**Kick-off: robot vacuum and mop with a self-emptying dock**

We need this for a brand that sells only through its own web shop. Its buyers have hard floors, some rugs, pets and little time. Plan for 100,000 sets a year.

The robot must map the home by itself, also in the dark, and sweep right up to the skirting on at least one side. It has to:
- pass and turn between chair legs 400 mm apart, and go under a sofa with 115 mm clear
- cross bevelled door sills 18 mm high
- travel at 0.25 m/s or more, and clean for an hour at full power; recharge within 8 hours
- pull at least 2,500 Pa at its fan
- carry 0.35 kg of water and dirt, with room for at least 200 ml of water and 0.2 l of dirt.

The dock charges the robot and empties it unaided. It stores at least 2.5 l of dirt, which the owner must be able to throw away without touching dust, and which must not smell meanwhile. It may take 300 x 300 mm of floor, everything that sticks out included, and stand 370 mm high. It runs on 230 V, rated 830 W, from a European two-pin socket (plug to CEE 7/17, no earth), and meets IEC 60335.

The set weighs at most 7.5 kg. It travels by parcel carrier, so it must survive an 800 mm drop in its box. Returns eat the margin: brushes, filter and battery must be replaceable at home with nothing more than a screwdriver.

Factory cost should stay under 95 euros a set, for a shop price of 299.

We are a household appliance firm with a toolroom, moulding and press shops and assembly lines. Regular suppliers do castings, machining, sheet metal, extrusions, rubber, wire goods, textiles, glass, motors and electronics.

The designer's answer:

**A body that turns between chair legs**

I estimate the robot at 3.5 kg. With 0.35 kg aboard it weighs 37.8 N, and that is the load I use for the wheels.

The 400 mm gap settles the plan. A square nose on a 350 mm body puts its corners 247 mm from the centre, so it needs 495 mm to turn. A round body needs only its diameter. I take 174 mm radius at the skirt; over the bumper's rib the length is 350 mm. The price is reach into corners, which I buy back with a side brush. Its tips run 72 mm from an axis 106 mm left of centre, so they pass the 174 mm flank by 4 mm.

A camera would map more cheaply but fails in the dark, so I use a laser scanner that looks over the deck. The body is 82 mm high and the scanner's cap 101.5 mm. The cap stands still, with its roof 1.4 mm above the turning head, so that a light press on the turret doesn't reach the bearing. A small motor turns the head by a belt at 25 to 4.5, or 5.6:1; 300 rpm asks 1,670 of its 4,000 rpm. Power crosses by induction and data by light, which avoids slip rings.

The roller lies on the axle line. Set 50 mm ahead of it, it would rise 18 x 50 / 135 = 6.7 mm when the caster stands on a sill, and its floating frame can sink only 2.2 mm. The bin then goes behind the roller and the battery ahead. The pack's 0.42 kg at 101.5 mm gives 43 kg mm, against about 38 for full water and dirt. Eight 18650 cells hold 5.2 Ah at 14.4 V; at the 4 A I allow for full power that is 78 minutes.

**What a sill asks of the wheels**

Take a square 18 mm edge and half the weight on one 35 mm radius wheel. The lever is √(35² − 17²) = 30.6 mm, so the torque is 18.9 N x 30.6 mm = 0.58 N m. The cost aim points to a small brushed motor, which stalls at 0.022 N m. A 60:1 worm at 40% efficiency would give 0.53 N m, too little. Four moulded spur stages give 59.9:1 and, at 90% each, about 0.85 N m. Rated torque is 0.16 N m, or 9 N from both tyres, a quarter of the weight. Speed is 490 degrees a second, which is 0.30 m/s.

At that peak the last pinion carries 0.85 / 0.0145 = 59 N. Over 5.2 mm of face at module 1, with a form factor of about 0.3, that is 38 MPa in nylon, which yields at roughly 45 when moist and at less when warm. It is no load for running, and stalls must be tried on warm gears; rated torque gives 7 MPa. The gears alternate between nylon and acetal. The 4.96 mm steel axle sees 18.9 N x 8.3 mm about the middle of its outer bush, or 13 MPa.

The ABS gear case is also the suspension arm. It swings down 24 degrees, which drops the wheel 26 mm. A long spring pulls its lug: 0.5 N/mm over 30.7 mm of stretch, plus 4 N wound in, is about 19.4 N, or 6.5 N at the tyre. A stiffer one would lift the dry robot off the arms' stops and unload the mop. The skirt clears the floor by 24 mm, and behind it the belly ramps down to 10 mm.

**Dirt, air and water in one drawer**

The bin slides out rearward, so the deck stays whole for the scanner. Its dust chamber is 148 x 48 mm and 35 mm high under the filter, 0.24 l after draft. The tank behind it holds just under 0.25 l. A bought brushless blower beside the bin is rated 3,000 Pa. The roller's motor gives 0.055 N m at the roller through 8.2:1; I allow 2 N of drag at 20 mm, or 0.04. A rubber bellows joins the floating frame to the bin.

A small pump feeds four drips at the mop's leading edge. Two springs press the mop plate down with 1.1 N each.

**A dock without a ramp**

A ramp reaching to the robot's axle would add 174 mm to a 206 mm tower: 380 mm, over the limit. So the robot stays on the floor and backs onto two fixed nozzles. They bring the dock to 258 mm deep; it is 262 mm wide and 329 mm high.

The robot's 35 W blower could push its own dirt out, but the 830 W rating allows an 800 W vacuum motor, which leaves 30 W for the power supply. One fan does both jobs: one nozzle sucks, the other returns part of the exhaust to stir the bin. With suction alone, the air would have to come in past the roller or backward through the filter.

Each nose tapers 7 mm a side, so it finds its port from 8 mm off centre. Behind each port a sprung flap keeps the bin shut. The robot's own suction pulls on it with at most 0.003 N/mm² x 34.4 mm x 18.4 mm x 14 mm = 27 N mm; the spring holds 33.

For the dirt, a cyclone cup means emptying dust by hand, so I use a bag. Its room is 23,600 mm² in plan and 128 mm high, 3.0 l. It sits on top, under the lid, with the fan below and the boards at the bottom. A layer of activated carbon in the bag deals with smell, which makes the bags dearer. An ozone source would do with plain bags, but ozone harms the lungs and escapes when the lid opens. Twelve ribs stiffen the floor between bag and fan, because suction lifts it off the fan's seal. I estimate 0.4 mm of lift, 0.8 mm when blocked, against 1.2 mm of squeeze; this needs a test.

**Making it 100,000 times**

At a shot a minute, one cavity makes a year's chassis in 1,670 hours, so each large cover gets a single-cavity tool. Injection-moulded ABS forms bosses, ribs and vents in one shot, where sheet metal would need them added. Walls are mostly 2 mm, 3 mm on the dock, which holds the mass down. The dock's sole, partition, panel and lower shell are flame-retardant ABS, and so are the shell above the fan and the dirt pipe beside it. In plain ABS, a fault in the motor could set these two alight; the better grade costs more and, over their 844 cm³, adds about 0.1 kg. Vents in each field run parallel, so one slide draws them all. Seals are die-cut foam, mostly 3 mm, squeezed by about a third. Axles are cold headed. Motors, pump, pack, filter and bag are bought.

Leads run under the deck from sockets mostly along the main board's edges. Those of the upper shell plug in through three hatches after it is closed. In the dock, low-voltage leads keep 20 mm from the mains cores. The dock board's three mains sockets have coding ribs in different places, so each takes only its own plug. If they were alike, a wrong order would show only at first switch-on, and with 230 V on them that would risk shock and fire.

The chassis takes cliff sensors, blower, roller frame and wheel modules from above and the caster from below, then the main board, the bin and the finished upper shell. Bumper and top plate follow. Battery, side brush, roller, guard and mop go on from below, so the owner reaches them first. The guard unclips and the roller drops out; the brush has one screw, the battery cover four.

**Verdict against the brief**

- Chair legs and sofa: met, 350 mm long and 101.5 mm high. In a turn on the spot the side brush's arms stay within 368 mm; only its bristles, which bend, reach further.
- Mapping in the dark: to be tested; the scanner needs no light.
- Skirting: to be tested. The bristles pass the left flank by only 4 mm, so the robot must follow the wall that closely. A square corner keeps about 28 mm that the bristles don't reach.
- Sills of 18 mm: to be tested. Torque is there, but the belly, at 10 mm, can ride on the sill, and then only the springs press the tyres down, with 13 N or less in all. Their grip on the bevel must be worked out; if it falls short, the belly has to be raised.
- Speed: met, 0.30 m/s.
- Running time: 78 minutes by sum, to be tested. Charging: 5.2 Ah at 1 A is 5.2 hours, plus the taper at the end; to be tested.
- Suction: met by the blower's rating, 3,000 Pa.
- Water and dirt: met, just under 0.25 l and 0.24 l. Payload 0.35 kg: to be tested on sills, as the caster is nearly unloaded when the mop is off.
- Dirt store: met, 3.0 l. Unaided docking and emptying, clean disposal with a bag in place, and smell: to be tested. A lid that won't shut without a bag: missed.
- Dock size: met with the lid shut. Fully open, the lid rises to about 513 mm and leans about 35 mm behind the dock, which must then stand off the wall.
- 230 V and 830 W: met, 800 W for the fan and 20 V x 1 A for the robot, which leaves 10 W for losses and the dock's board. Plug: met, CEE 7/17 without earth. IEC 60335: to be tested, above all the flame-retardant shell and dirt pipe by the mains fan.
- Mass: not shown. My estimate of 6.8 kg is only 9% under the 7.5 kg limit, so the parts must be summed and a first set weighed.
- Parcel drop: to be tested. The chassis has many sharp inside corners, where I'd look for cracks first; they need radii before the tool is cut.
- Home repair: met for brushes, filter and battery.
- Cost: not costed, so the 95 euros are open until parts, tools and assembly are priced. Brushed drives, moulded gears and the single dock fan serve it.

Three weak spots stay open. With bin and tank full and no mop, I estimate only 0.6 N on the caster, so the robot must start gently. How gently has to be worked out from its centre of mass; if that is too slow, weight must move forward. The arms rest on their stops by a thin margin when the tank is dry, so the springs' wound-in 4 N must be set anew once the dry robot is weighed. No switch detects a missing bag; a foam filter and a grille then guard the fan. Dust would lie loose for the owner to clear by hand, so the bag's holder needs a catch that keeps the lid from shutting without a bag. That need is missed. The bag's collar has to push the catch aside; without a bag, the catch has to meet the lid's rib, 14.5 mm above the holder, and stand a hard push on the lid. Its pivot, its spring and its strength are still to be worked out and tried.

The model below doesn't have this catch. It must be in it before I release it.

design.py (build123d, millimetres) builds the pieces and their assembly, and ends with product, the parts list, where each made piece names the folder of its shop programs. Its other words: bodies: what moves as one, the first standing still; joins: how the copies of a body hold; joints: a tree, each at 0 in the pose drawn; stops: copies that meet at the end of a range; couples: gears, screws, belts and cables; followers: pushed along until they touch; springs: their two ends; cables: drawn only; order: each copy with the way it comes from, and how far; show: about six seconds of the product at work; bends: pressed aside as the other moves; limbs: a latch, tab or flap that bends as part of its piece; yearly: how many are made in a year; spec: the ratings, loads, sizes and flows of such a product; drives: what moves each axis; tools: tool points with their payload. Part 1 of 4:

FILE: design.py
"""Robot vacuum and mop with a self-emptying dock. The robot stands on the origin with its nose toward -y; the dock is behind it."""

from functools import cache
from math import acos, asin, atan2, cos, degrees, hypot, pi, radians, sin, sqrt, tan

from build123d import *


# Moulding practice
DRAFT = 0.55
WALL = 2
LAND = 2.8  # so much of a seat goes without draft
SMALL, LARGE = 2.2, 2.9  # thread-forming screws
PILOT = {SMALL: 1.7, LARGE: 2.3}
CLEAR = {SMALL: 2.5, LARGE: 3.2}
BOSS = {SMALL: 5.2, LARGE: 6.6}
BOARD = 1.6
FOAM = 3  # section of the die-cut seals, which are squeezed by about a third

# Robot, outside
BODY_R, SKIN_LEAN = 174, 2  # radius at the skirt's edge; the side leans in by this angle
BELLY_Z, SKIRT_Z, TAIL_Z, SHOULDER_Z, TOP_Z = 10, 24, 13, 75.5, 82
TOP_R, SHOULDER_R = 161, 4.4
BUMPER_END, SHELL_START = 10, 15.5  # the gap between bumper and shell, along y
BUMPER_TRAVEL, BUMPER_SIDE, BUMPER_YAW = 4, 2, 0.9
RIB_ARC, RIB_Z = 65, 36.5
WINDOW_W, WINDOW_H, WINDOW_Z = 43, 19, 59
SLOT_W, SLOT_H, SLOT_Y, SLOT_Z = 16, 34, -35, 51
VENT_FROM, VENT_STEP, VENT_COLUMNS, VENT_Z, VENT_PITCH, VENT_D = 106, 1.3, 21, 42, 4.6, 2  # all holes of a field run along its slide
CAP_R, CAP_Z, CAP_WINDOW, CAP_POST = 36, 101.5, (83.5, 93), 3.4
KEY_Y, KEY_PITCH, KEY_L, KEY_W = -123.5, 17, 37, 19

# Robot, frame
FLOOR_Z = BELLY_Z + WALL
LEDGE_Z, RIM_R, RIM_END = 26.3, 166, 22
DECK_Z, DECK_R = 75.4, 163  # underside and front edge of the deck
FLANGE_Z = DECK_Z + WALL + 0.3  # underside of the bumper's top flange
TOWER_Z = 60
BAY_X, BAY_Y = 89, 48
BATTERY_X, BATTERY_Y, BATTERY_Z = 78, (-121, -82), 51
MAIN_Z, MAIN_X, MAIN_Y = 58, 76, (-127, -63)
KEY_BOARD_Z, DIAPHRAGM_Z = 69.4, TOP_Z - 0.8
SPRING_X, SPRING_Z, PUSHER_Y, ROOF_Y = 72, 34, -146, -131
STRIP_BEARINGS, STRIP_R = (-57, -19, 19, 57), 168
CASTER_Y, CASTER_TRAIL, CASTER_R, CASTER_Z, CASTER_PIN = -140, 5, 10, 28, 18
BRUSH_AT, BRUSH_R, BRUSH_TURN, BRUSH_Z = (106, -103), 72, 40, 29
FAN_Y, FAN_Z, FAN_X, SNOUT = 78, 44, -93, 2.6
DUCT_Y, DUCT_R, DUCT_END, DUCT_PAD = 108.6, 159.6, 104.5, 3.5  # the exhaust duct: its wall behind the blower, its wall along the vents, the bearing where it ends, its foam roof
SPEAKER_AT = (108, 74)


def both(*points):
    """The points and their mirror images across the centre line."""
    return [(side * x, y) for x, y in points for side in (1, -1)]


def bearing_at(radius, angle):
    """A point at an angle from the nose toward the robot's left."""
    return radius * sin(radians(angle)), -radius * cos(radians(angle))


TOWERS = both((55, -137), (150, 12), (132, 62), (100, 123))
HOOKS = both((28, -141), (148, -8), (122, 86))
HOOK_Z = DECK_Z - 8.5
GUIDE_PEGS, PEG_D = both((107, -115.5), (156.5, -8)), 4.4
STRIP_SCREWS = [bearing_at(STRIP_R, a) for a in STRIP_BEARINGS]
BATTERY_SCREWS, BATTERY_SOCKET, SOCKET_Z = both((70.7, -116.5), (70.7, -86.5)), (73.6, -97.5), 38
MAIN_SCREWS = both((64, -118), (64, -86))
KEYS = [(0, KEY_Y + side * KEY_PITCH / 2) for side in (1, -1)]
KEY_SCREWS = both((14, KEY_Y))
CLIFF_SENSORS = [*[(*bearing_at(155, a), 30, a) for a in (11, -11)], (135, -60, 24, 90), (-135, -60, 24, -90)]  # x, y, height of the ear, turn; the front pair is 17 ahead of the caster
WALL_EYE_Y = -39
EYE_SENSORS = [(0, -156, 65, 0), (153, WALL_EYE_Y, 57, 90), (-153, WALL_EYE_Y, 57, -90)]  # x, y, top, turn
TAIL_SENSORS = [(x, y, DECK_Z, 180) for x, y in both((16, 157))]
GATE_SENSORS = [(SPRING_X, -142, 68, 0), (-SPRING_X, -142, 68, 0)]
EAR = 9  # from a sensor's middle to its screw
BRUSH_SCREWS = [(118, -94.2), (86, -126), (85, -94.5)]
FAN_SCREWS = [(-121, 54), (-125, 88)]
HATCHES = [(24, 80, -128.5, -100), (-80, -24, -128.5, -100), (-36, -6, -80, -60)]  # in the deck, over the sockets of the leads that hang on the shell

# Drive wheels
WHEEL_R, WHEEL_X, WHEEL_W = 35, 116, 18

# Wheel arms and their gears
ARM_X, ARM_DROP, HOUSING_TOP = 95, 24, 74
STAGES = [(0.5, 12, 36), (0.6, 12, 34), (0.8, 12, 35), (1, 12, 29)]  # module, pinion, wheel: 59.9 to 1
SHIFT = 0.3
SHAFTS = [sum(m * (a + b) / 2 for m, a, b in STAGES[:k]) for k in range(5)]
ARM_L = SHAFTS[4]
CASE_H, PIVOT_R, HUB_R, TRUNNION_D, STUB_D = 17.7, 15.4, 18.4, 29, 8
GEAR_PINS = (2, 2, 3)
GEAR_SPANS = [(4.1, 11.8), (7.6, 17.1), (4.5, 17.1)]  # each compound gear along its pin
ARM_SCREWS = [(17.5, 13.4), (17.5, -13.4), (ARM_L + 19.5, 0)]
LUG_R, LUG_W, LUG_T = 22, 7, 4
HOOK_Y, SPRING_SLOT = 27, (92.8, 101.2, -70, 36)
THRUST_PLAY = 0.35
WELL = [(90, -90), (121, -90), (121, -46), (139, -46), (139, 41), (90, 41)]
WELL_SCREWS = [(124, -76), (86.6, -42.5), (142.4, 30)]
ARM_STOP_Y, BED_H, BED_L = -53.3, 2, 7  # the dropped arm lands on a bed at this edge of the floor
SWITCH_AT, PLUNGER_X, PLUNGER_TIP, PLUNGER_TRAVEL = (99, -83.55), -1.5, 7.2, 2.1

# Roller
ROLLER_Y, ROLLER_Z, ROLLER_R = 0, 19.2, 20  # blades and bristles bend by 0.8 on the floor
HOOD_X, HOOD_R, HOOD_BACK, HOOD_Z, MOUTH = (-71, 82), 21, ROLLER_Y + 22, 6.5, 16.5
FLOAT_Y, FLOAT_Z, FLOAT_X, FLOAT, STOP_Y, FOOT_Y = ROLLER_Y - 50, 14.5, 50, (-2.5, 4.5), ROLLER_Y + 17, ROLLER_Y + 35
SCRAPER_Y, SCRAPER_T, SCRAPER_H = ROLLER_Y + 19.2, 1.2, 5.4
ROLLER_STAGES = [(0.8, 12, 42), (0.8, 12, 28)]  # 8.2 to 1
ROLLER_SLANT = 123
ROLLER_SHAFTS = [sum(m * (a + b) / 2 for m, a, b in ROLLER_STAGES[::-1][:k]) for k in range(3)]
ROLLER_AXES = [(ROLLER_Y + d * cos(radians(ROLLER_SLANT)), ROLLER_Z + d * sin(radians(ROLLER_SLANT))) for d in ROLLER_SHAFTS]
GEARBOX_X, GEARBOX_H = HOOD_X[0] - WALL, 12.8
GEARBOX_SCREWS = [(ROLLER_Y - 26.5, FLOAT_Z), (ROLLER_Y + 26.5, FLOAT_Z)]
GEARBOX_TOP_SCREW = (ROLLER_AXES[2][0] + 19.1, ROLLER_AXES[2][1] + 4.4)
GUARD_HOOKS, GUARD_DOWEL, CATCH_Z = [(-48, 1), (66, 1), (-30, -1), (66, -1)], (-30, HOOD_BACK + 4.6), 21  # hooks: x, and behind or ahead
THROAT_W, THROAT_Z, BELLOWS_Y, BELLOWS_WALL, THROAT_SEAL_Y = 62, (23, 38), (44.4, 46.4), 0.8, 47.1
DRIVE_SQUARE, DRIVE_TIP, ROLLER_SLIDE = 5.6, 10.6, 4.8  # the roller slides off its square by so much, and then drops out
CLIP_SCREWS = both((FLOAT_X, FLOAT_Y - 8))

# Lidar
LIDAR_Z, LIDAR_MOTOR_Y, BELT_Z, BELT_R, HEAD_R, HEAD_TURN = 66, -46, 71, (25, 4.5), 31, -50
LIDAR_SCREWS = both((28, -42), (42, 26))
CAP_SCREWS = both((40.5, 0))
HEAD_SCREWS, CORE_SCREWS = both((13, 11)), both((16, -8))
BEAM_Z, LENS_X, PICKUP_Z = 88, 12, 70.5

# Bin and tank
BIN_X, BIN_Y, BIN_TOP = 88, 49, 68
TANK_Y, INNER_X, DIVIDER_X = (99, 146), 78, -70
FILTER_Z, LID_HINGE, BIN_LID_OPEN = (49, 58), (96.5, 66.4), 114
FILTER_GAP, SEAL_GAP, LID_SEAL_Z = 2.25, 2.15, 61.2  # the gaps round the filter and the lid's lip, which foam fills
PORT_X, PORT_W, PORT_Z, SEAT_Y, TUNNEL_W, TUNNEL_Z = 40, 34, (19, 37), 158.5, 39, (15, 46)
CUP_Y = SEAT_Y + WALL  # the flat round each port, on which the dock's nozzle seals
FLAP_HINGE, FLAP_FACE, FLAP_OPEN, CUP_FLARE = (SEAT_Y - 3.6, 42), 2.9, 65, 12
COIL_X, COIL_WIRE, COIL_R, COIL_W, COIL_TURNS, FLAP_LEG, ROOF_LEG, FLAP_PRELOAD = -7.6, 0.9, 2.4, 26.5, 27, 12, 12, 125
CONTACT_X, CONTACT_Z, CONTACT_Y = 47.5, 57, 165.5
LATCH_Y, LATCH_W, LATCH_TRAVEL, LATCH_Z, GRIP_Z, GRIP_BACK = 166, 18, 3.5, 44, (50.5, 65.5), 159.4
PLUG_AT, PUMP_AT, PUMP_L, SPIGOT_X = (-66, 122), (152.4, 29), 27, 2.8
SPIGOTS = both((SPIGOT_X, PUMP_AT[0]))  # the pump's outlet and inlet
DRIP_Y = 66
DRIPS = [(x, DRIP_Y) for x in (-72, -24, 24, 72)]
MOP_PEGS, MOP_Z, MOP_FLOAT, GROMMET_H = both((70, 108)), 5, (-2, 3), 3
FLAP_STUDS = both((20, 41.5))
SUMP_Y, SUMP_Z, DRAINS = 136, FLOOR_Z + 0.5, (-73, -8, 12, 69)
POGO_X, POGO_Z = 83, 50
POGO_SCREW = (POGO_X - 8, BIN_Y - 6.6)
KEEPER_Y, KEEPER_RAMP, KEEPER_PLAY = (BIN_Y + 3, 88), 14, 0.4  # two ribs under the deck, over the bin's side walls

# Dock, about its own middle
DOCK_Y, DOCK_R, DOCK_HALF, DOCK_WALL = 284, 103, 28, 3
SOLE_Z, SOLE_T, SEAM_Z, BRIM_Z = 4, 3, 160, 322
FOOT_LEAN = 0.8  # the lower shell narrows toward the floor by this angle
PANEL_X, PANEL_Z, PANEL_R = 94, (8, 107), 12
RECESS_X, RECESS_Z, RECESS_W = 56, 82, 29
SLIT_Z, SLIT_W, SLIT_H = 133, 2.6, 9
NOTCH_W, NOTCH_H = (56, 42), 11.5
HOLE_FROM, HOLE_COLUMNS, HOLE_Z, HOLE_PITCH, HOLE_ROWS, HOLE_D = 60.5, 19, 46.5, 6, 11, 3  # all holes of a field run along its slide
# Dock, inside
WAY_Z, PARTITION_Z, PARTITION_TOP, POT_R, TUB_R = 37.2, 38.6, 41, 56, 84
RISER_X, RISER_W, RISER_Z, RISER_TOP, SPOUT_Z = 80, 32, PARTITION_TOP + 2, 256, 274
DOCK_POSTS = [(0, -72), *both((88, -55), (96, 48))]
DOCK_TOWERS = both((62, -50), (62, 50))
SUPPLY_SCREWS = [(x, y) for x in (-80, -10) for y in (12, 48)]
CONTROL_AT, CONTROL_SIZE = (39, 51), (86, 58)
CONTROL_SCREWS = [(CONTROL_AT[0] + x, CONTROL_AT[1] + y) for x in (-38, 38) for y in (-24, 24)]
DOCK_BOARD_Z = 11
CORD_X, CORD_Y, PLUG_X, PLUG_Y, PLUG_R = -18, 84, -95, 150, 18.25
CORD_SCREWS = [(CORD_X - 7, CORD_Y), (CORD_X + 7, CORD_Y)]
DOCK_FEET = both((85, -60), (85, 60))
HINGE_Y, HINGE_Z, HINGE_R, HINGE_PIN, LID_OPEN = 96, 318.7, 3.3, 3, 100
KNUCKLE_W = 4.5
SHELL_LUGS = [(x, x + KNUCKLE_W) for x in (10, 33.5)]  # along x; two lugs of the lid lie between them
HEAD_CAP_Y, HEAD_TRAVEL = -80, 2
CATCH_MAGNETS, SWITCH_MAGNET, LID_SWITCH_AT = both((60.5, -89.3)), (123, 0), (122, 6)  # the magnet stands over one end of the reed

PLANES = {"x": Plane.YZ, "y": Plane.XZ, "z": Plane.XY}
LOW = (Align.CENTER, Align.CENTER, Align.MIN)
SUBTRACT, INTERSECT = Mode.SUBTRACT, Mode.INTERSECT


# Sketches


def rect(x0, x1, y0, y1, r=0):
    with BuildSketch() as s, Locations(((x0 + x1) / 2, (y0 + y1) / 2)):
        RectangleRounded(abs(x1 - x0), abs(y1 - y0), r) if r else Rectangle(abs(x1 - x0), abs(y1 - y0))
    return s.sketch


def rects(w, h, points, r=0):
    with BuildSketch() as s, Locations(*points):
        RectangleRounded(w, h, r) if r else Rectangle(w, h)
    return s.sketch


def discs(d, points=((0, 0),)):
    with BuildSketch() as s, Locations(*points):
        Circle(d / 2)
    return s.sketch


def slots(length, width, points=((0, 0),), turn=0):
    with BuildSketch() as s, Locations(*points):
        SlotOverall(length, width, rotation=turn)
    return s.sketch


def outline(points, r=0):
    """A polygon with all corners rounded, or those that have a radius as their third number."""
    corners = [p[:2] for p in points]
    clockwise = sum((b[0] - a[0]) * (b[1] + a[1]) for a, b in zip(corners, [*corners[1:], corners[0]])) > 0
    with BuildSketch() as s:
        Polygon(*(corners[::-1] if clockwise else corners), align=None)
        if r:
            fillet(s.vertices(), r)
        for x, y, radius in (p for p in points if len(p) > 2):
            fillet(s.vertices().sort_by_distance((x, y, 0))[0], radius)
    return s.sketch


def link(a, ra, b, rb):
    """Two circles and the tangents between them."""
    way = atan2(b[1] - a[1], b[0] - a[0])
    spread = acos((ra - rb) / hypot(b[0] - a[0], b[1] - a[1]))
    on = lambda c, r, t: (c[0] + r * cos(way + t), c[1] + r * sin(way + t))
    with BuildSketch() as s:
        with BuildLine():
            ThreePointArc(on(a, ra, spread), on(a, ra, pi), on(a, ra, -spread))
            Line(on(a, ra, -spread), on(b, rb, -spread))
            ThreePointArc(on(b, rb, -spread), on(b, rb, 0), on(b, rb, spread))
            Line(on(b, rb, spread), on(a, ra, spread))
        make_face()
    return s.sketch


def paired(sketch):
    """A sketch and its mirror image across the centre line."""
    with BuildSketch() as s:
        add(sketch)
        mirror(about=Plane.YZ)
    return s.sketch


def inset(sketch, by):
    with BuildSketch() as s:
        add(sketch)
        offset(amount=-by, kind=Kind.INTERSECTION)
    return s.sketch


def teeth(module, count, shift, turn=0):
    """Involute spur gear of 20 degrees with a tooth on +x before it is turned."""
    pitch, angle = module * count / 2, radians(20)
    base, tip, root = pitch * cos(angle), pitch + module * (1 + shift), pitch - module * (1.25 - shift)
    involute = lambda a: tan(a) - a
    half = lambda r: (module * (pi / 2 + 2 * shift * tan(angle) - 0.08)) / (2 * pitch) + involute(angle) - involute(acos(min(base / r, 1)))
    start = max(base, root)
    at = lambda r, t: (r * cos(t), r * sin(t))
    edges = []
    for k in range(count):
        t = radians(turn) + 2 * pi * k / count
        up, down = ([at(r, t + side * half(r)) for r in (start, (start + tip) / 2, tip)] for side in (-1, 1))
        foot, heel, after = at(root, t - half(root)), at(root, t + half(root)), at(root, t + 2 * pi / count - half(root))
        edges += [Edge.make_three_point_arc(*up), Edge.make_line(up[2], down[2]), Edge.make_three_point_arc(*down[::-1]), Edge.make_line(heel, after)]
        if start > root:
            edges += [Edge.make_line(foot, up[0]), Edge.make_line(down[0], heel)]
    return Sketch([Face(Wire(edges))])


def pinion(stage):
    return teeth(stage[0], stage[1], SHIFT)


def wheel_teeth(stage):
    return teeth(stage[0], stage[2], -SHIFT, 180 + 180 / stage[2])


def skin(z):
    """The robot's outer radius at a height."""
    return BODY_R - (z - SKIRT_Z) * tan(radians(SKIN_LEAN))


def oval(r):
    """The dock's plan, with ends of that radius."""
    return slots(2 * (DOCK_HALF + r), 2 * r)


def dock_r(z):
    return DOCK_R - abs(z - SEAM_Z) * tan(radians(DRAFT if z > SEAM_Z else FOOT_LEAN))


# Features. A sketch lies across the axis: (y, z) for x, (x, z) for y, (x, y) for z.


def prism(sketch, start, end, axis="z", draft=DRAFT):
    """The sketch extruded from start to end, narrowing by the draft."""
    way = -1 if axis == "y" else 1
    solids = [extrude(face, abs(end - start), dir=(0, 0, 1), taper=draft, mode=Mode.PRIVATE).solid() for face in sketch.faces()]
    return [PLANES[axis].offset(way * start) * (s if way * (end - start) > 0 else s.mirror(Plane.XY)) for s in solids]


def boss(sketch, start, end, axis="z", draft=DRAFT):
    add(prism(sketch, start, end, axis, draft))


def pocket(sketch, start, end, axis="z", draft=DRAFT):
    add(prism(sketch, start, end, axis, draft), mode=SUBTRACT)


def slab(sketch, start, end, axis="z"):
    boss(sketch, start, end, axis, 0)


def hole(sketch, start, end, axis="z"):
    pocket(sketch, start, end, axis, 0)


def turned(profile, arc=None):
    """A profile of (radius, height) revolved about z: all round, or between two angles from the nose."""
    section = Plane.XZ * outline(profile)
    if arc:
        return revolve(section.rotate(Axis.Z, arc[0] - 90), Axis.Z, arc[1] - arc[0], mode=Mode.PRIVATE).solid()
    return revolve(section, Axis.Z, mode=Mode.PRIVATE).solid().rotate(Axis.Z, 90)


def racetrack(section):
    """A section of (radius, height) run round the dock's plan."""
    end = revolve((Plane.XZ * section).rotate(Axis.Z, -90), Axis.Z, 180, mode=Mode.PRIVATE).solid().translate((DOCK_HALF, 0, 0))
    side = extrude(Plane.YZ.offset(-DOCK_HALF) * section, 2 * DOCK_HALF, dir=(1, 0, 0), mode=Mode.PRIVATE).solid()
    return end.fuse(side, side.rotate(Axis.Z, 180), end.rotate(Axis.Z, 180)).clean()


def pilot_profile(r, depth):
    taper = tan(radians(DRAFT))
    return [(r + 0.35, 0), (r + 3 * taper, 0.5), (r - (depth - 3.5) * taper, depth), (0, depth)]


def pilots(points, mouth, floor, screw=SMALL, axis="z"):
    """Drafted pilot holes with a lead-in, for thread-forming screws."""
    r, depth, way = PILOT[screw] / 2, abs(floor - mouth), -1 if axis == "y" else 1
    tool = turned([(0, 0), *pilot_profile(r, depth)])
    tool = tool if way * (floor - mouth) > 0 else tool.mirror(Plane.XY)
    add([PLANES[axis].offset(way * mouth) * tool.translate((*p, 0)) for p in points], mode=SUBTRACT)


def seat(d, mouth, floor, points=((0, 0),), axis="z"):
    """A bore for a press fit: a parallel land at its floor, and draft from there to its mouth."""
    land = floor + (LAND if mouth > floor else -LAND)
    hole(discs(d, points), floor, land, axis)
    pocket(discs(d, points), land, mouth, axis, -DRAFT)


def posts(points, back, tip, screw=SMALL, depth=6):
    """Screw posts from the middle of a wall; back is the wall's far face. Tall ones are cored from there."""
    way, height = (1 if tip > back else -1), abs(tip - back)
    boss(discs(BOSS[screw] + height / 40, points), back + way, tip)
    pilots(points, tip, tip - way * depth, screw)
    if height > depth + 5:
        pocket(discs(BOSS[screw] - 2.6 + height / 40, points), back - way * 0.1, tip - way * (depth + 1.2))


def hanging_posts(points, root, tip, screw=SMALL):
    """Screw posts whose pilot holes reach the wall that they stand on."""
    boss(discs(BOSS[screw] + abs(tip - root) / 50, points), root + (0.5 if root > tip else -0.5), tip)
    pilots(points, tip, root, screw)


def foam_seal(sketch, thickness=FOAM):
    with BuildPart() as p:
        extrude(sketch, thickness)
    return p.part


def ear_of(x, y, *rest):
    turn = radians(rest[-1])
    return x - EAR * sin(turn), y + EAR * cos(turn)


# Robot: chassis and covers

BELLY = [(148, BELLY_Z), (158, 22), (158.2, LEDGE_Z)]
ROLLER_OPENING = (-89.4, 89.4, ROLLER_Y - 30.5, ROLLER_Y + 31)
NOTCH_TOP, SLOT_TOP = 73, THROAT_Z[1] + 10
FLOOR_RIBS = (-66, -33, -11, 11, 33, 66)


def well(side=1):
    return outline([(side * x, y) for x, y in WELL], 3)


def cliff_windows():
    return [s for x, y, z, turn in CLIFF_SENSORS for s in prism(Pos(x, y) * Rot(0, 0, turn) * rect(-8.6, 8.6, -4.6, 4.6, 1), z + 1, BELLY_Z)]


def exhaust_duct(more=0):
    """From the blower's outlet round to the vents of the right flank; the shell is its outer wall."""
    side = -BAY_X - 1.4
    room = outline([(0, 0), bearing_at(200, -DUCT_END), (-190, 190), (side, 190), (side, 100)]) - (discs(2 * DUCT_R) & rect(-200, 50, -50, DUCT_Y))
    return inset(room, -more)


@cache
def make_exhaust_pad():  # roofs the duct and damps its noise
    return foam_seal((exhaust_duct(3) & discs(2 * (skin(DECK_Z) - WALL - 0.4))) - discs(9, TOWERS), DUCT_PAD)


def roof_cores():
    return prism(rects(7.6, 6.4, both((SPRING_X, ROOF_Y))), BELLY_Z, SPRING_Z + 3.3)


def battery_bay(more=0):
    return rect(-BATTERY_X - more, BATTERY_X + more, BATTERY_Y[0] - more, BATTERY_Y[1] + more, 3 + more)


@cache
def make_chassis():
    pivot = (-ARM_L, WHEEL_R)
    with BuildPart() as p:
        add(turned([(0, BELLY_Z), *BELLY, (RIM_R, LEDGE_Z), (RIM_R - 0.45, 72), (RIM_R - 2, 72), (RIM_R - 2.45, LEDGE_Z + WALL), (156.3, LEDGE_Z + WALL), (156.1, 22.8), (147.1, FLOOR_Z), (0, FLOOR_Z)]))
        pocket(rect(-180, 180, RIM_END, 180), 80, LEDGE_Z + WALL)
        add(turned([(RIM_R - 1, LEDGE_Z), (171.4, LEDGE_Z), (171.4, LEDGE_Z + WALL), (RIM_R - 1, LEDGE_Z + WALL)], (96, 264)))
        # Walls of the exhaust duct, the bin's bay and the wheel wells
        add([s & fascia_solid(WALL + 0.6) for s in prism(exhaust_duct(1.2) - exhaust_duct(-1.2), FLOOR_Z - 1, NOTCH_TOP)])
        boss(rect(-BAY_X - 2.6, BAY_X + 2.6, BAY_Y - 2.6, 140), FLOOR_Z - 1, 73)
        for side in (1, -1):
            boss(well(side), FLOOR_Z - 1, WHEEL_R)
            pocket(inset(well(side), 2.2), WHEEL_R, FLOOR_Z)
        boss(paired(rect(85, 92, -ARM_L - 17, -ARM_L + 17)), FLOOR_Z - 1, WHEEL_R)
        pocket(paired(rect(87, 90, -ARM_L - 15.2, -ARM_L + 15.2)), WHEEL_R, FLOOR_Z)
        pocket(rect(-BAY_X - 0.3, BAY_X + 0.3, BAY_Y - 0.3, 190), 74, FLOOR_Z)
        slab(rect(-BAY_X - 1, BAY_X + 1, BAY_Y - 1, 130) - rect(-BIN_X - 0.2, BIN_X + 0.2, BIN_Y - 0.2, 140), FLOOR_Z - 1, FLOOR_Z + 3)  # guides and stops the bin
        boss(rect(-47.6, 47.6, BELLOWS_Y[0] - 2.2, BELLOWS_Y[1]), FLOOR_Z - 1, SLOT_TOP)
        # Battery box, caster well, side brush collar, spring beds, towers
        boss(battery_bay(2.2), FLOOR_Z - 1, BATTERY_Z + WALL)
        boss(discs(38, [(0, CASTER_Y)]), FLOOR_Z - 1, CASTER_Z + WALL)
        boss(discs(8.4, [(0, CASTER_Y)]), CASTER_Z, CASTER_Z + 13)
        boss(discs(21, [BRUSH_AT]), FLOOR_Z - 1, BRUSH_Z)
        boss(rects(1.8, 18, both((SPRING_X - 4.1, -131.5), (SPRING_X + 4.1, -131.5))), FLOOR_Z - 1, SPRING_Z + 4)
        boss(rects(1.8, 18, both((SPRING_X, -131.5))), FLOOR_Z - 1, SPRING_Z - 3.1)
        slab(rects(9.2, 5.4, both((SPRING_X, ROOF_Y))), SPRING_Z + 3.3, SPRING_Z + 5)  # keeps each bumper spring in its bed
        boss(discs(11.4, TOWERS), FLOOR_Z - 1, TOWER_Z)
        boss(rects(LUG_T, 11, both((ARM_X + LUG_T / 2, HOOK_Y + 5.5))), FLOOR_Z - 1, WHEEL_R + LUG_R + 4)  # the wheel springs hook into the slots of these posts
        pocket(rects(6, 1.6, both((ARM_X + LUG_T / 2, HOOK_Y + 3.6))), WHEEL_R + LUG_R + 4, WHEEL_R + LUG_R - 0.5)
        boss(rects(2, 5, both((ARM_X + LUG_T / 2, HOOK_Y + 10.5))), FLOOR_Z - 1, WHEEL_R - 0.5)
        boss(rects(4, 9, both((FLOAT_X, FLOAT_Y))), FLOOR_Z - 1, FLOAT_Z)
        boss(rects(2, 22, [(FAN_X - 6, FAN_Y), (FAN_X - 17, FAN_Y)]), FLOOR_Z - 1, FAN_Z - 29)
        slab(discs(31.4, [SPEAKER_AT]) - discs(28.2, [SPEAKER_AT]), FLOOR_Z - 1, FLOOR_Z + 3)
        slab(discs(2.09, both(*[(SWITCH_AT[0] + d, SWITCH_AT[1]) for d in (-3.25, 3.25)])), FLOOR_Z - 1, FLOOR_Z + 5)
        boss(rects(4, 5, both((122.4, -76), (88.6, -42.5), (140.6, 30))), FLOOR_Z - 1, WHEEL_R)  # webs between the wells and their posts
        toe, heel, slope = ARM_STOP_Y - 0.3, ARM_STOP_Y - BED_L, radians(ARM_DROP) + asin((HUB_R - PIVOT_R) / ARM_L)
        bed = outline([(toe, FLOOR_Z), (toe - BED_H / tan(slope), FLOOR_Z + BED_H), (heel, FLOOR_Z + BED_H), (heel - 1, FLOOR_Z)])
        for side in (1, -1):
            slab(bed, side * (ARM_X + LUG_T + 1), side * (WELL[1][0] - 1), "x")
        boss(paired(rect(WHEEL_X - 0.5, WELL[1][0] - 1, heel, heel + 1.6)), FLOOR_Z, FLOOR_Z + 14)  # these tie the arms' beds to the wells
        boss(rect(-14, 14, -127, -122.4), FLOOR_Z - 1, CASTER_Z + 1.5)
        boss(rects(1.6, 3, [(POGO_SCREW[0], BAY_Y - 3)]), FLOOR_Z - 1, POGO_Z + 5.5)
        boss(rects(4.4, 3, [(BRUSH_SCREWS[0][0], WELL[0][1] - 0.4)]), FLOOR_Z - 1, BRUSH_Z - 0.5)
        boss(rects(1.3, ROLLER_OPENING[2] - BATTERY_Y[1] - 1, [(x, (BATTERY_Y[1] + ROLLER_OPENING[2]) / 2) for x in FLOOR_RIBS]), FLOOR_Z - 1, FLOOR_Z + 4)
        posts(both(*WELL_SCREWS), BELLY_Z, WHEEL_R, LARGE, 8.5)
        posts(BRUSH_SCREWS, BELLY_Z, BRUSH_Z, LARGE, 8.5)
        posts(FAN_SCREWS, BELLY_Z, FAN_Z - 1, LARGE, 8.5)
        for sensor in CLIFF_SENSORS:
            posts([ear_of(*sensor)], BELLY_Z, sensor[2])
        posts([POGO_SCREW], BELLY_Z, POGO_Z + 6)
        posts(CLIP_SCREWS, BELLY_Z, 20)
        posts(MAIN_SCREWS, BATTERY_Z, MAIN_Z)
        add(turned([(BELLY[0][0], 0), *BELLY, (180, LEDGE_Z), (180, 0)]), mode=SUBTRACT)
        # Rooms that open downward
        pocket(battery_bay(), BELLY_Z, BATTERY_Z)
        for x, y in BATTERY_SCREWS:
            boss(link((x, y), 2.9, (x, min(BATTERY_Y, key=lambda wall: abs(wall - y))), 1.6), BATTERY_Z + 1, FLOOR_Z)  # they also locate the pack
        pilots(BATTERY_SCREWS, FLOOR_Z, FLOOR_Z + 18)
        pocket(discs(34, [(0, CASTER_Y)]), BELLY_Z, CASTER_Z)
        hole(discs(4.2, [(0, CASTER_Y)]), CASTER_Z, CASTER_Z + 13)
        pocket(discs(17, [BRUSH_AT]), BELLY_Z, BRUSH_Z)
        pocket(discs(7.4, TOWERS), BELLY_Z, TOWER_Z - WALL)
        hole(discs(CLEAR[LARGE], TOWERS), TOWER_Z - WALL, TOWER_Z)
        # Openings in the floor: roller, wheels, arms, bin, cliff sensors, spring beds, loudspeaker
        hole(rect(*ROLLER_OPENING, 3), BELLY_Z, FLOOR_Z)
        hole(paired(rect(ARM_X - 1, WHEEL_X, ARM_STOP_Y, 24) + rect(WHEEL_X - 1.5, WHEEL_X + WHEEL_W + 2.3, -42, 37, 2) + rect(ARM_X - 1, ARM_X + LUG_T + 1, -78, -50)), BELLY_Z, FLOOR_Z)
        hole(rect(-BAY_X + 7, BAY_X - 7, BAY_Y + 1, 190), BELLY_Z, FLOOR_Z)
        add(cliff_windows(), mode=SUBTRACT)
        add(roof_cores(), mode=SUBTRACT)
        hole(discs(2.5, [(SPEAKER_AT[0] + x, SPEAKER_AT[1] + y) for x in (-6, 0, 6) for y in (-6, 0, 6)]), BELLY_Z, FLOOR_Z)
        # Cradles of the wheel arms and the roller frame
        for side in (1, -1):
            hole(discs(TRUNNION_D + 0.4, [pivot]), side * 84, side * 93, "x")
            hole(discs(STUB_D + 0.4, [pivot]), side * 118, side * 122, "x")
            hole(discs(4.4, [(FLOAT_Y, FLOAT_Z)]), side * (FLOAT_X - 3), side * (FLOAT_X + 3), "x")
        # Notches for the bumper, the sensors, the bellows, the fan, the bin's contacts, the wires and the battery's socket
        pocket(rects(11.6, 14, [(x, y + 1.5) for x, y in STRIP_SCREWS]), NOTCH_TOP, LEDGE_Z - 0.2)
        pocket(rects(9, 18, both((SPRING_X, -150))), NOTCH_TOP, SPRING_Z - 4)
        pocket(rects(14.4, 18, both((SPRING_X, -150))), NOTCH_TOP, GATE_SENSORS[0][2] - 7)
        pocket(rect(-27, 27, -170, -160), NOTCH_TOP, WINDOW_Z - 14)
        pocket(rects(12, 6, both((161, WALL_EYE_Y))), NOTCH_TOP, SLOT_Z - 5)
        pocket(rect(-45.9, 45.9, BAY_Y - 4, BAY_Y + 1), NOTCH_TOP, SLOT_TOP)
        pocket(rect(-45.5, 45.5, BELLOWS_Y[0] - 0.3, BELLOWS_Y[1] + 0.3), SLOT_TOP, FLOOR_Z + 1)  # the bellows' flange slides down this slot
        pocket(rect(-41.6, 41.6, BELLOWS_Y[1] - 1, BIN_Y + 1), SLOT_TOP, FLOOR_Z + 1)
        pocket(rect(-38.3, 38.3, BELLOWS_Y[0] - 4, BELLOWS_Y[0] + 1), SLOT_TOP, THROAT_Z[0] - 7.2)
        pocket(rect(-BAY_X - 3, -BAY_X + 1, FAN_Y - 21, FAN_Y + 21), NOTCH_TOP, FAN_Z - 21)
        pocket(rect(FAN_X - 22.5, FAN_X + 0.5, DUCT_Y - 4, DUCT_Y + 4), NOTCH_TOP, FAN_Z + 11.8)
        pocket(rect(POGO_X - 3.3, POGO_X + 3.3, BAY_Y - 4, BAY_Y + 1), NOTCH_TOP, POGO_Z - 8)
        pocket(rects(5, 3.6, both((91, SWITCH_AT[1] - 2))), WHEEL_R, WHEEL_R - 5)
        hole(rects(6.94, 11.94, [BATTERY_SOCKET]), BATTERY_Z, BATTERY_Z + WALL)
    return p.part


def flank_vents():
    """(y, z) of each vent hole in the shell's rear flank."""
    columns = [-skin(VENT_Z) * cos(radians(VENT_FROM + k * VENT_STEP)) for k in range(VENT_COLUMNS)]
    return [(y, VENT_Z + (row + k % 2 / 2) * VENT_PITCH) for k, y in enumerate(columns) for row in range(6 - k % 2)]


def tail_cutout():
    """Side view of what is cut from the shell's skirt ahead of the tail."""
    return outline([(0, 0), (52, 0), (52, TAIL_Z), (44, SKIRT_Z), (0, SKIRT_Z)])


def bin_doorway():
    return rect(-BIN_X - 0.8, BIN_X + 0.8, 120, 190), TAIL_Z - 1, BIN_TOP + 3


def tail_windows():
    return prism(rects(8, 12, [(x, BODY_R - 4) for x, *_ in TAIL_SENSORS]), BIN_TOP + 2, DECK_Z - 0.5)


def peg_windows():
    """Each front peg has a diamond: the springs centre it in the front corner, and a push from any side drives it back. The rear pegs have room to swing.."""
    side, back = BUMPER_SIDE, BUMPER_TRAVEL - 0.1
    with BuildSketch() as s:
        with Locations(*GUIDE_PEGS[:2]):
            add(outline([(0, 0.1), (side, BUMPER_TRAVEL / 2), (0, back), (-side, BUMPER_TRAVEL / 2)]))
        with Locations(*GUIDE_PEGS[2:]):
            add(rect(-side - 0.5, side + 0.5, -1.2, back + 1.2))
        offset(amount=PEG_D / 2 + 0.1)
    return s.sketch


@cache
def make_upper_shell():
    top, rim = DECK_Z + WALL, TOP_Z - 0.6
    with BuildPart() as p:
        add(turned([(skin(TAIL_Z), TAIL_Z), (skin(rim), rim, SHOULDER_R), (TOP_R + 0.7, rim), (TOP_R + 0.5, DECK_Z), (TOP_R + 2.5, DECK_Z),
                    (TOP_R + 2.7, rim - WALL), (skin(rim - WALL) - WALL, rim - WALL, SHOULDER_R - WALL), (skin(TAIL_Z) - WALL, TAIL_Z)]))
        pocket(rect(-190, 190, -190, SHELL_START - 0.4), TAIL_Z - 1, TOP_Z, draft=-DRAFT)
        hole(tail_cutout(), -180, 180, "x")
        pocket(*bin_doorway())
        add(tail_windows(), mode=SUBTRACT)
        slab(discs(2 * DECK_R), DECK_Z, top)
        slab(discs(2 * 125) - discs(2 * 123.4) - rect(-30, 30, -130, -100), top, TOP_Z - WALL)  # carries the top plate
        slab(discs(2 * 62) - discs(2 * 60.4), top, TOP_Z - WALL)
        hanging_posts(TOWERS, DECK_Z, TOWER_Z, LARGE)
        hanging_posts(LIDAR_SCREWS, DECK_Z, LIDAR_Z + WALL)
        hanging_posts(KEY_SCREWS, DECK_Z, KEY_BOARD_Z + BOARD)
        pilots(KEY_SCREWS, DECK_Z - 0.5, DECK_Z + 1.2)
        for sensor in EYE_SENSORS + GATE_SENSORS:
            hanging_posts([ear_of(*sensor)], DECK_Z, sensor[2])
        boss(discs(BOSS[SMALL], [ear_of(*s) for s in TAIL_SENSORS]), top - 0.5, top + 2.3)
        pilots([ear_of(*s) for s in TAIL_SENSORS], DECK_Z, top + 2.3)
        slab(paired(inset(rect(*SPRING_SLOT), -1.8) - rect(*SPRING_SLOT)), DECK_Z + 0.5, HOUSING_TOP + 0.2)  # closes the slot in each wheel housing
        boss(rects(6.4, 12, HOOKS, 1), DECK_Z + 1, HOOK_Z)  # collars that the top plate's hooks catch under
        pocket(rects(3, 8.8, HOOKS), top, HOOK_Z)
        boss(rect(-24, 24, BELLOWS_Y[0] - 1.8, BELLOWS_Y[0] + 0.3), DECK_Z + 1, SLOT_TOP - 2.6)  # backs the bellows' flange and holds it down
        boss(rects(1.8, 3.4, both((18, BELLOWS_Y[0] + 0.7))), DECK_Z + 1, SLOT_TOP)
        (front, back), low = KEEPER_Y, BIN_TOP + KEEPER_PLAY
        boss(paired(rect(BIN_X - WALL, BIN_X - 0.5, front, back)), DECK_Z + 1, low)  # these hold the bin down on its rails
        hole(outline([(back - KEEPER_RAMP, low), (back, low), (back, DECK_Z - 1)]), -BIN_X, BIN_X, "x")  # their lead-in
        reach = STOP_Y - 0.25 - FLOAT_Y
        boss(rect(67, 69, STOP_Y - 10, STOP_Y), DECK_Z + 1, FLOAT_Z + (ROLLER_Z + HOOD_R + WALL - FLOAT_Z) / cos(radians(FLOAT[1])) + reach * tan(radians(FLOAT[1])))  # ends the roller frame's float
        hole(discs(2 * CAP_R + 4.4), DECK_Z, top)
        hole(discs(8, KEYS), DECK_Z, top)
        hole(Sketch() + [rect(*hatch, 4) for hatch in HATCHES], DECK_Z, TOP_Z)
        hole(peg_windows(), DECK_Z, top)
        hole(rects(8, 18, both((SPRING_X, PUSHER_Y - 4))), DECK_Z, top)
        add([s for side in (1, -1) for y, z in flank_vents() for s in prism(discs(VENT_D, [(y, z)]), side * 180, side * sqrt((skin(z) - 8) ** 2 - y**2), "x", 0)], mode=SUBTRACT)
    return p.part


@cache
def make_top_plate():
    under = TOP_Z - WALL
    with BuildPart() as p:
        add(turned([(CAP_R + 2.8, under), (TOP_R, under), (TOP_R, TOP_Z - 0.5), (TOP_R - 0.5, TOP_Z), (CAP_R + 3.3, TOP_Z), (CAP_R + 2.8, TOP_Z - 0.5)]))
        hole(slots(KEY_L + 0.4, KEY_W + 0.4, [(0, KEY_Y)], 90), under, TOP_Z)
        for x, y in HOOKS:  # snap hooks, with a ramp that lets go when the plate is prised up
            out = 1 if x > 0 else -1
            hook = [(-0.2, under + 0.5), (0.1, HOOK_Z - 3.2), (1, HOOK_Z - 3.2), (2.15, HOOK_Z - 0.9), (2.15, HOOK_Z - 0.45), (1.2, HOOK_Z + 0.1), (1.35, under + 0.5)]
            boss(outline([(x + out * u, z) for u, z in hook]), y - 4, y + 4, "y", 0)
    return p.part


def nose_window(more=0):
    return slots(WINDOW_W + 2 * more, WINDOW_H + 2 * more, [(0, WINDOW_Z)])


@cache
def make_bumper():
    top = FLANGE_Z + WALL
    with BuildPart() as p:
        add(turned([(skin(SKIRT_Z), SKIRT_Z), (skin(top), top, SHOULDER_R), (154, top), (154, FLANGE_Z), (skin(FLANGE_Z) - WALL, FLANGE_Z, SHOULDER_R - WALL), (skin(SKIRT_Z) - WALL, SKIRT_Z)]))
        pocket(rect(-190, 190, BUMPER_END + 0.4, 190), SKIRT_Z - 1, TOP_Z, draft=-DRAFT)
        r = skin(RIB_Z)
        add(turned([(r - 1, RIB_Z - 8), (r + 0.2, RIB_Z - 7.5), (r + 1.6, RIB_Z - 3.5, 5), (r + 1.6, RIB_Z + 3.5, 2.5), (r - 0.3, RIB_Z + 6.5), (r - 1, RIB_Z + 6.5)], (-RIB_ARC, RIB_ARC)))
        add(turned([(r, RIB_Z - 2.5), (r + 2.3, RIB_Z - 2.2), (r + 2.3, RIB_Z + 2.2), (r, RIB_Z + 2.5)], (1.5 - RIB_ARC, RIB_ARC - 1.5)))
        # Spring pushers, which are also the flags of the bump sensors; screw bosses; guide pegs
        inside = turned([(0, SKIRT_Z), (skin(SKIRT_Z) - 1, SKIRT_Z), (skin(FLANGE_Z + 1) - 1, FLANGE_Z + 1, SHOULDER_R - 1), (0, FLANGE_Z + 1)])
        add([s & inside for s in prism(rects(2.2, 14, both((SPRING_X, PUSHER_Y - 6.6))), FLANGE_Z + 1, SPRING_Z - 3.5)])
        for angle in STRIP_BEARINGS:
            add([s & inside for s in prism(link(bearing_at(STRIP_R, angle), 2.7, bearing_at(STRIP_R + 5, angle), 1.5), SKIRT_Z + 10, SKIRT_Z + WALL)])
        pilots(STRIP_SCREWS, SKIRT_Z + WALL, SKIRT_Z + 8.5)
        slab(discs(PEG_D, GUIDE_PEGS), FLANGE_Z + 1, DECK_Z - 0.4)
        pocket(nose_window(2.4), -174, -168, "y", 30)
        for side in (1, -1):
            pocket(slots(SLOT_H + 1.8, SLOT_W + 1.8, [(SLOT_Y, SLOT_Z)], 90), side * 175, side * 163, "x", 8)
    return p.part


@cache
def make_bumper_strip():  # it slides under the chassis's ledge
    with BuildPart() as p:
        add(turned([(163.5, SKIRT_Z), (171.6, SKIRT_Z), (171.6, SKIRT_Z + WALL), (163.5, SKIRT_Z + WALL)], (-63, 63)))
        hole(discs(CLEAR[SMALL], STRIP_SCREWS), SKIRT_Z, SKIRT_Z + WALL)
    return p.part


@cache
def make_nose_window():
    z0, z1 = WINDOW_Z - 13, WINDOW_Z + 13
    with BuildPart() as p:
        add(turned([(skin(z0) - WALL, z0), (skin(z1) - WALL, z1), (skin(z1) - WALL - 1.4, z1), (skin(z0) - WALL - 1.4, z0)], (-15, 15)))
        add(prism(nose_window(2), -160, -175, "y", 0), mode=INTERSECT)
    return p.part


@cache
def make_key_pad():
    base = DECK_Z + WALL
    with BuildPart() as p:
        boss(slots(KEY_L + 6, KEY_W + 6, [(0, KEY_Y)], 90), base, TOP_Z - WALL)
        boss(slots(KEY_L, KEY_W, [(0, KEY_Y)], 90), base + 1, TOP_Z + 0.1)
        pocket(discs(14, KEYS), base, DIAPHRAGM_Z)  # leaves a diaphragm over each switch
        boss(discs(4.5, KEYS), TOP_Z - 0.5, KEY_BOARD_Z + BOARD + 5.25)
    return p.part


@cache
def make_battery_cover():
    with BuildPart() as p:
        slab(battery_bay(-0.3), BELLY_Z, FLOOR_Z)
        slab(rects(1.6, 30, [(x, sum(BATTERY_Y) / 2) for x in (-50, -17, 17, 50)]), FLOOR_Z, FLOOR_Z + 1.4)
        hole(discs(CLEAR[SMALL], BATTERY_SCREWS), BELLY_Z, FLOOR_Z)
    return p.part


# Lidar


def cap_windows(side):
    return prism(rects(40, CAP_WINDOW[1] - CAP_WINDOW[0] + 0.4, [(s * (20 + CAP_POST / 2 - 0.2), sum(CAP_WINDOW) / 2) for s in (1, -1)], 1.5), side * 45, side * CAP_POST / 2, "x")


@cache
def make_turret_cap():
    foot, r = DECK_Z - 2.4, CAP_R
    with BuildPart() as p:
        add(turned([(r - 1.7, foot), (r + 1.9, foot), (r + 1.8, TOP_Z + 0.4), (r + 0.1, TOP_Z + 0.9), (r - 0.1, CAP_Z, 1), (0, CAP_Z), (0, CAP_Z - 1.8), (r - 2, CAP_Z - 1.8)]))
        slab(rects(8, 5, both((CAP_SCREWS[0][0] - 2, 0))) - discs(2 * r), foot, DECK_Z - 0.1)
        boss(discs(BOSS[SMALL] + 0.2, CAP_SCREWS), DECK_Z - 0.1, LIDAR_Z + WALL)
        pilots(CAP_SCREWS, LIDAR_Z + WALL, DECK_Z - 1.2)
        add(cap_windows(1) + cap_windows(-1), mode=SUBTRACT)
    return p.part


@cache
def make_lidar_base():
    top, motor = LIDAR_Z + WALL, (0, LIDAR_MOTOR_Y)
    with BuildPart() as p:
        slab(link((0, 0), 33, motor, 14) + [link((0, 0), 22, at, 4) for at in LIDAR_SCREWS + CAP_SCREWS], LIDAR_Z, top)
        boss(discs(36.4), LIDAR_Z, top - 12)
        add(turned([(0, top), (16.4, top), (16.06, top - 0.5), (15.96, top - 4.5), (15.96, top - 7), (14.6, top - 7), (14.5, top - 10), (0, top - 10)]), mode=SUBTRACT)  # press seat of a 6804 bearing
        hole(discs(5, [(8, 0)]), top - 12, top - 10)
        hole(discs(CLEAR[SMALL], LIDAR_SCREWS + CAP_SCREWS), LIDAR_Z, top)
        hole(discs(6.2, [motor]) + discs(2.2, both((8.5, LIDAR_MOTOR_Y))), LIDAR_Z, top)
    return p.part


def belt_groove(r):
    return [(r + 0.6, BELT_Z - 1.55), (r - 0.9, BELT_Z - 0.6), (r - 1, BELT_Z), (r - 0.9, BELT_Z + 0.6), (r + 0.6, BELT_Z + 1.55)]

@cache
def make_lidar_rotor():
    r, top = BELT_R[0], LIDAR_Z + WALL
    with BuildPart() as p:
        add(turned([(8, top - 7), (9.6, top - 7), (9.94, top - 6.5), (10.04, top - 2.5), (10.04, top), (11.3, top), (11.4, 74), (r - 2.7, 74), (r - 2.6, BELT_Z - 2.3), (r + 0.6, BELT_Z - 2.3),
                    *belt_groove(r), (r + 0.6, 74), (HEAD_R, 74), (HEAD_R, 76), (8.2, 76)]))
        slab(discs(2 * HEAD_R - 3.4) - discs(2 * HEAD_R - 6), 76, 77.5)
        hole(discs(CLEAR[SMALL], HEAD_SCREWS + CORE_SCREWS), 74, 76)
    return p.part


@cache
def make_lidar_head():
    top = CAP_Z - 3.2
    with BuildPart() as p:
        add(turned([(HEAD_R - 1.5, 76), (HEAD_R, 76), (HEAD_R - 0.25, top - 0.8), (HEAD_R - 1, top), (0, top), (0, top - 1.5), (HEAD_R - 1.75, top - 1.5)]))
        hanging_posts(HEAD_SCREWS, top - 2.5, 76)
        slab(discs(BOSS[SMALL] + 0.4, HEAD_SCREWS), top - 2.2, top - 1)
        pocket(discs(8.4, both((LENS_X, BEAM_Z))), -33, -22, "y", 1)
    return p.part


@cache
def make_lidar_pulley():
    r = BELT_R[1]
    with BuildPart() as p:
        add(turned([(0.98, BELT_Z - 2.3), (r + 0.6, BELT_Z - 2.3), *belt_groove(r), (r + 0.6, BELT_Z + 2.3), (0.98, BELT_Z + 2.3)]))
    return p.part


# Caster and side brush


@cache
def make_caster_fork():
    top, low, lip = CASTER_Z - 0.1, 4, 0.96
    with BuildPart() as p:
        boss(discs(31), top - 1, low)
        pocket(rect(-7.6, 7.6, -20, 20), low, top - 3)
        pocket(paired(rect(10.6, 20, -20, 20)), low, top - 3)
        hole(outline([(-3, low), (-16, low + 17), (-16, low)]), -12, 12, "x")  # the cheeks carry the belly's ramp on down to the roller
        boss(discs(8.4), top - 2, top - 7)
        slab(discs(8), top - 1, top)
        hole(discs(3.94), top, top - 7)
        way_in = outline([(-1.6, low), (1.6, low), (lip, CASTER_R - 1.2), (lip, CASTER_R), (-lip, CASTER_R), (-lip, CASTER_R - 1.2)])
        hole(Pos(CASTER_TRAIL, 0) * (way_in + discs(2.04, [(0, CASTER_R)])), -CASTER_PIN / 2 - 0.2, CASTER_PIN / 2 + 0.2, "x")  # roller and pin snap in, and are prised out for cleaning
    return p.part


@cache
def make_caster_roller():
    with BuildPart() as p:
        half = [(1.1, 0), (CASTER_R, 0), (CASTER_R - 0.2, 3.5), (CASTER_R - 1.2, 7), (CASTER_R - 3, 7), (CASTER_R - 2.6, 1), (3.1, 1), (3, 7.3), (1.1, 7.3)]
        add(turned(half))
        mirror(about=Plane.XY)
    return p.part


STEM_PROFILE = [(0, 0), (1.7, 0), (2, 0.5), (2, 20), (3.5, 20), (3.5, 21.2), (3.2, 21.5), (0, 21.5)]


@cache
def make_caster_stem():  # knurled where it grips the fork
    with BuildPart() as p:
        add(turned(STEM_PROFILE))
    return p.part


BRUSH_ARM, BRUSH_TIP = (36, 5.2), (BRUSH_R, 0.5)  # radius and height at the end of an arm and of its bristles


@cache
def make_side_brush():
    with BuildPart() as p:
        add(turned([(1.3, 9), (4, 9), (4.1, 6), (7.4, 6), (7.5, 9), (7.2, 21), (0, 21), (0, 11), (1.3, 11)]))
        pocket(rect(-2.55, 2.55, -2.55, 2.55), 21, 11, draft=0)
        hole(discs(2.6), 9, 11)
        r, z = BRUSH_ARM
        arm = outline([(6, 9.2), (20, 9), (26, 8.2), (r - 5, z + 1.6), (r, z + 1.5), (r, z - 1.5), (r - 5.5, z - 1.5), (25.5, 5.4), (20, 6.2), (6, 6.4)])
        with PolarLocations(0, 3):
            boss(arm, -2.6, 2.6, "y", 0)
            hole(rect(-1.9, 1.9, z - 0.5, z + 0.5), r - 4, r, "x")
    return p.part


@cache
def make_bristles():
    (r, z), (tip, low) = BRUSH_ARM, BRUSH_TIP
    with BuildPart() as p:
        boss(outline([(r - 4, z + 0.5), (r + 0.5, z + 0.5), (tip, low + 0.5), (tip, low - 0.5), (r + 0.5, z - 0.5), (r - 4, z - 0.5)]), -1.9, 1.9, "y", 0)
    return p.part


# Wheel modules. An arm lies along its own x from the pivot, with z outboard; left and right share all but the housing.


def arm_plan(less=0):
    return link((0, 0), PIVOT_R - less, (ARM_L, 0), HUB_R - less)


@cache
def make_wheel_arm():  # it is also the gear case
    with BuildPart() as p:
        boss(arm_plan(), 0, CASE_H)
        pocket(arm_plan(1.9), CASE_H, WALL)
        boss(discs(BOSS[SMALL] + 0.2, ARM_SCREWS), 0, CASE_H)
        pilots(ARM_SCREWS, CASE_H, 3)
        boss(slots(2 * LUG_R + LUG_W, LUG_W, turn=90) - arm_plan(1), 0, LUG_T)
        hole(discs(2.4, [(0, LUG_R), (0, -LUG_R)]), 0, LUG_T)
        boss(discs(TRUNNION_D + 0.1), 0, -10)
        slab(discs(TRUNNION_D + 3.4) - discs(TRUNNION_D - 1), 1.2, WELL[0][0] + 2.2 + THRUST_PLAY - ARM_X)  # thrust collar, against the inner wall of the well
        pocket(discs(25), -10, 0)
        hole(discs(6.5) + discs(3.2, [(0, 8.5), (0, -8.5)]), 0, WALL)
        for x, d, (low, _) in zip(SHAFTS[1:], GEAR_PINS, GEAR_SPANS):
            boss(discs(d + 2.8, [(x, 0)]), 1, low - 0.2)
            hole(discs(d - 0.03, [(x, 0)]), low, 0.9)
        boss(discs(12.6, [(ARM_L, 0)]), 1, 6.2)
        seat(8.92, 6.2, 1.2, [(ARM_L, 0)])
    return p.part


@cache
def make_arm_cover():
    top = CASE_H + WALL
    with BuildPart() as p:
        slab(arm_plan(0.15) + discs(BOSS[SMALL] + 0.4, ARM_SCREWS), CASE_H, top)
        slab(arm_plan(2.1) - arm_plan(3.3) - rect(8, 100, -20, 20), CASE_H, CASE_H - 1.5)
        for x, d, (_, high) in zip(SHAFTS[1:], GEAR_PINS, GEAR_SPANS):
            boss(discs(d + 2.6, [(x, 0)]), CASE_H + 1, high + 0.2)
            hole(discs(d + 0.06, [(x, 0)]), high, top - 0.7)
        boss(discs(STUB_D + 0.1), CASE_H + 1, top + 7)
        boss(discs(STUB_D + 3.4), CASE_H + 1, WELL[1][0] - 2.2 - THRUST_PLAY - ARM_X)  # thrust shoulder, against the outer wall
        pocket(discs(4), top + 7, top)
        boss(discs(13.2, [(ARM_L, 0)]), CASE_H + 1, CASE_H + 8)
        seat(8.92, CASE_H + 8, CASE_H, [(ARM_L, 0)])
        hole(discs(CLEAR[SMALL], ARM_SCREWS), CASE_H, top)
    return p.part


@cache
def make_motor_pinion():
    with BuildPart() as p:
        slab(pinion(STAGES[0]), 3.4, 7.3)
        hole(discs(1.96), 3.4, 7.3)
    return p.part


def compound_gear(large, small, wheel_span, pinion_span, pin):
    """A wheel and a pinion in one, to run on a steel pin."""
    with BuildPart() as p:
        slab(wheel_teeth(large), *wheel_span)
        slab(pinion(small), *pinion_span)
        if wheel_span[1] - wheel_span[0] > 3.5:
            root = large[0] * (large[2] / 2 - 1.55)
            hole(discs(2 * root - 3) - discs(pin + 3.6), *((wheel_span[1], wheel_span[1] - 2) if pinion_span[0] < wheel_span[0] else (wheel_span[0], wheel_span[0] + 1.5)))
        hole(discs(pin + 0.15), 0, CASE_H)
    return p.part


@cache
def make_first_gear():
    return compound_gear(*STAGES[:2], (4.1, 7.1), (7.1, 11.8), GEAR_PINS[0])


@cache
def make_second_gear():
    return compound_gear(*STAGES[1:3], (7.6, 11.6), (11.6, 17.1), GEAR_PINS[1])


@cache
def make_third_gear():
    return compound_gear(*STAGES[2:], (12.1, 17.1), (4.5, 12.1), GEAR_PINS[2])


@cache
def make_axle_gear():
    with BuildPart() as p:
        slab(wheel_teeth(STAGES[3]), 6.4, 11.6)
        hole(discs(21.6), 11.6, 8.8)
        boss(discs(10.2), 8, CASE_H - 0.2)
        seat(5.92, CASE_H, 6.4)
    return p.part


AXLE_PROFILE = [(0, 1.6), (2.2, 1.6), (2.48, 2), (2.48, 6.4), (3, 7), (3, 15), (2.48, 15.6), (2.48, 26), (2.25, 26.4), (2.25, 36), (1.9, 36.5), (0, 36.5)]


@cache
def make_axle():  # knurled where it carries the gear and the wheel
    with BuildPart() as p:
        add(turned(AXLE_PROFILE))
    return p.part


RIM_D = 59


@cache
def make_wheel():
    z0, z1 = WHEEL_X - ARM_X, WHEEL_X - ARM_X + WHEEL_W
    with BuildPart() as p:
        add(turned([(RIM_D / 2 - 2, z0), (RIM_D / 2 + 1.5, z0), (RIM_D / 2 + 1.5, z0 + 1.2), (RIM_D / 2 + 0.1, z0 + 1.2), (RIM_D / 2 - 0.1, z1 - 0.5), (RIM_D / 2 - 0.6, z1), (22, z1), (21, z1 - 0.7), (0, z1 - 0.7),
                    (0, z1 - 2.3), (2.21, z1 - 2.3), (2.21, z1 - 2.3 - LAND), (2.28, 26.6), (2.6, 26.1), (4.8, 26.1), (4.95, z1 - 2.6), (RIM_D / 2 - 2.2, z1 - 2.6)]))
        with PolarLocations(0, 6):
            boss(rect(4, RIM_D / 2 - 1.5, -0.75, 0.75), z1 - 2, z1 - 10)  # spokes
    return p.part


@cache
def make_tyre():  # stretched onto the rim
    z0, z1, blocks = WHEEL_X - ARM_X + 1.2, WHEEL_X - ARM_X + WHEEL_W, 20
    with BuildPart() as p:
        add(turned([(RIM_D / 2 - 0.6, z0), (WHEEL_R, z0), (WHEEL_R, z1 - 1), (WHEEL_R - 1, z1), (RIM_D / 2 - 0.8, z1)]))
        gap = rect(WHEEL_R - 2.4, WHEEL_R + 1, -1.7, 1.7)
        with PolarLocations(0, blocks):
            hole(gap, z0, (z0 + z1) / 2)
        with PolarLocations(0, blocks, 180 / blocks):
            hole(gap, (z0 + z1) / 2, z1)
    return p.part


def wheel_housing(side):
    """The hood over a wheel: upper half of the arm's pivot, and its stop."""
    pivot, top = (-ARM_L, WHEEL_R), HOUSING_TOP
    screws = [(side * x, y) for x, y in WELL_SCREWS]
    with BuildPart() as p:
        boss(well(side), WHEEL_R, top)
        boss(rect(side * 85, side * 92, -ARM_L - 17, -ARM_L + 17), WHEEL_R, WHEEL_R + 17)
        slab(discs(7.6, screws), WHEEL_R, WHEEL_R + WALL)
        pocket(inset(well(side), WALL), WHEEL_R, top - WALL)
        pocket(rect(side * 87, side * 90, -ARM_L - 15.2, -ARM_L + 15.2), WHEEL_R, WHEEL_R + 15.2)
        boss(rect(side * 103, side * 113, -1.2, 1.2), top - 1, WHEEL_R + HUB_R - 0.05)
        hole(rect(*(side * x for x in SPRING_SLOT[:2]), *SPRING_SLOT[2:], 1), top - WALL, top)  # the spring is hooked in through here once the arm is held
        hole(discs(TRUNNION_D + 0.4, [pivot]), side * 84, side * 93, "x")
        hole(discs(STUB_D + 0.4, [pivot]), side * 118, side * 122, "x")
        hole(discs(CLEAR[LARGE], screws), WHEEL_R, WHEEL_R + WALL)
    return p.part


@cache
def make_left_housing():
    return wheel_housing(1)


@cache
def make_right_housing():
    with BuildPart() as p:
        add(make_left_housing())
        mirror(about=Plane.YZ, mode=Mode.REPLACE)
    return p.part


# Roller and its floating frame


def hood_section(more, bottom):
    """Side view of the roller's chamber: round ahead, square behind."""
    r = HOOD_R + more
    return discs(2 * r, [(ROLLER_Y, ROLLER_Z)]) - rect(-50, 50, -50, ROLLER_Z) + outline(
        [(ROLLER_Y - r - 0.15, bottom), (HOOD_BACK + more + 0.15, bottom), (HOOD_BACK + more - 0.2, ROLLER_Z + r), (ROLLER_Y, ROLLER_Z + r), (ROLLER_Y - r, ROLLER_Z)])


def hood_plan(more):
    return rect(HOOD_X[0] - more, HOOD_X[1] + more, ROLLER_Y - HOOD_R - more - 0.15, HOOD_BACK + more + 0.15)


def throat(more=0):
    return rect(-THROAT_W / 2 - more, THROAT_W / 2 + more, THROAT_Z[0] - more, THROAT_Z[1] + more, 3 + more)
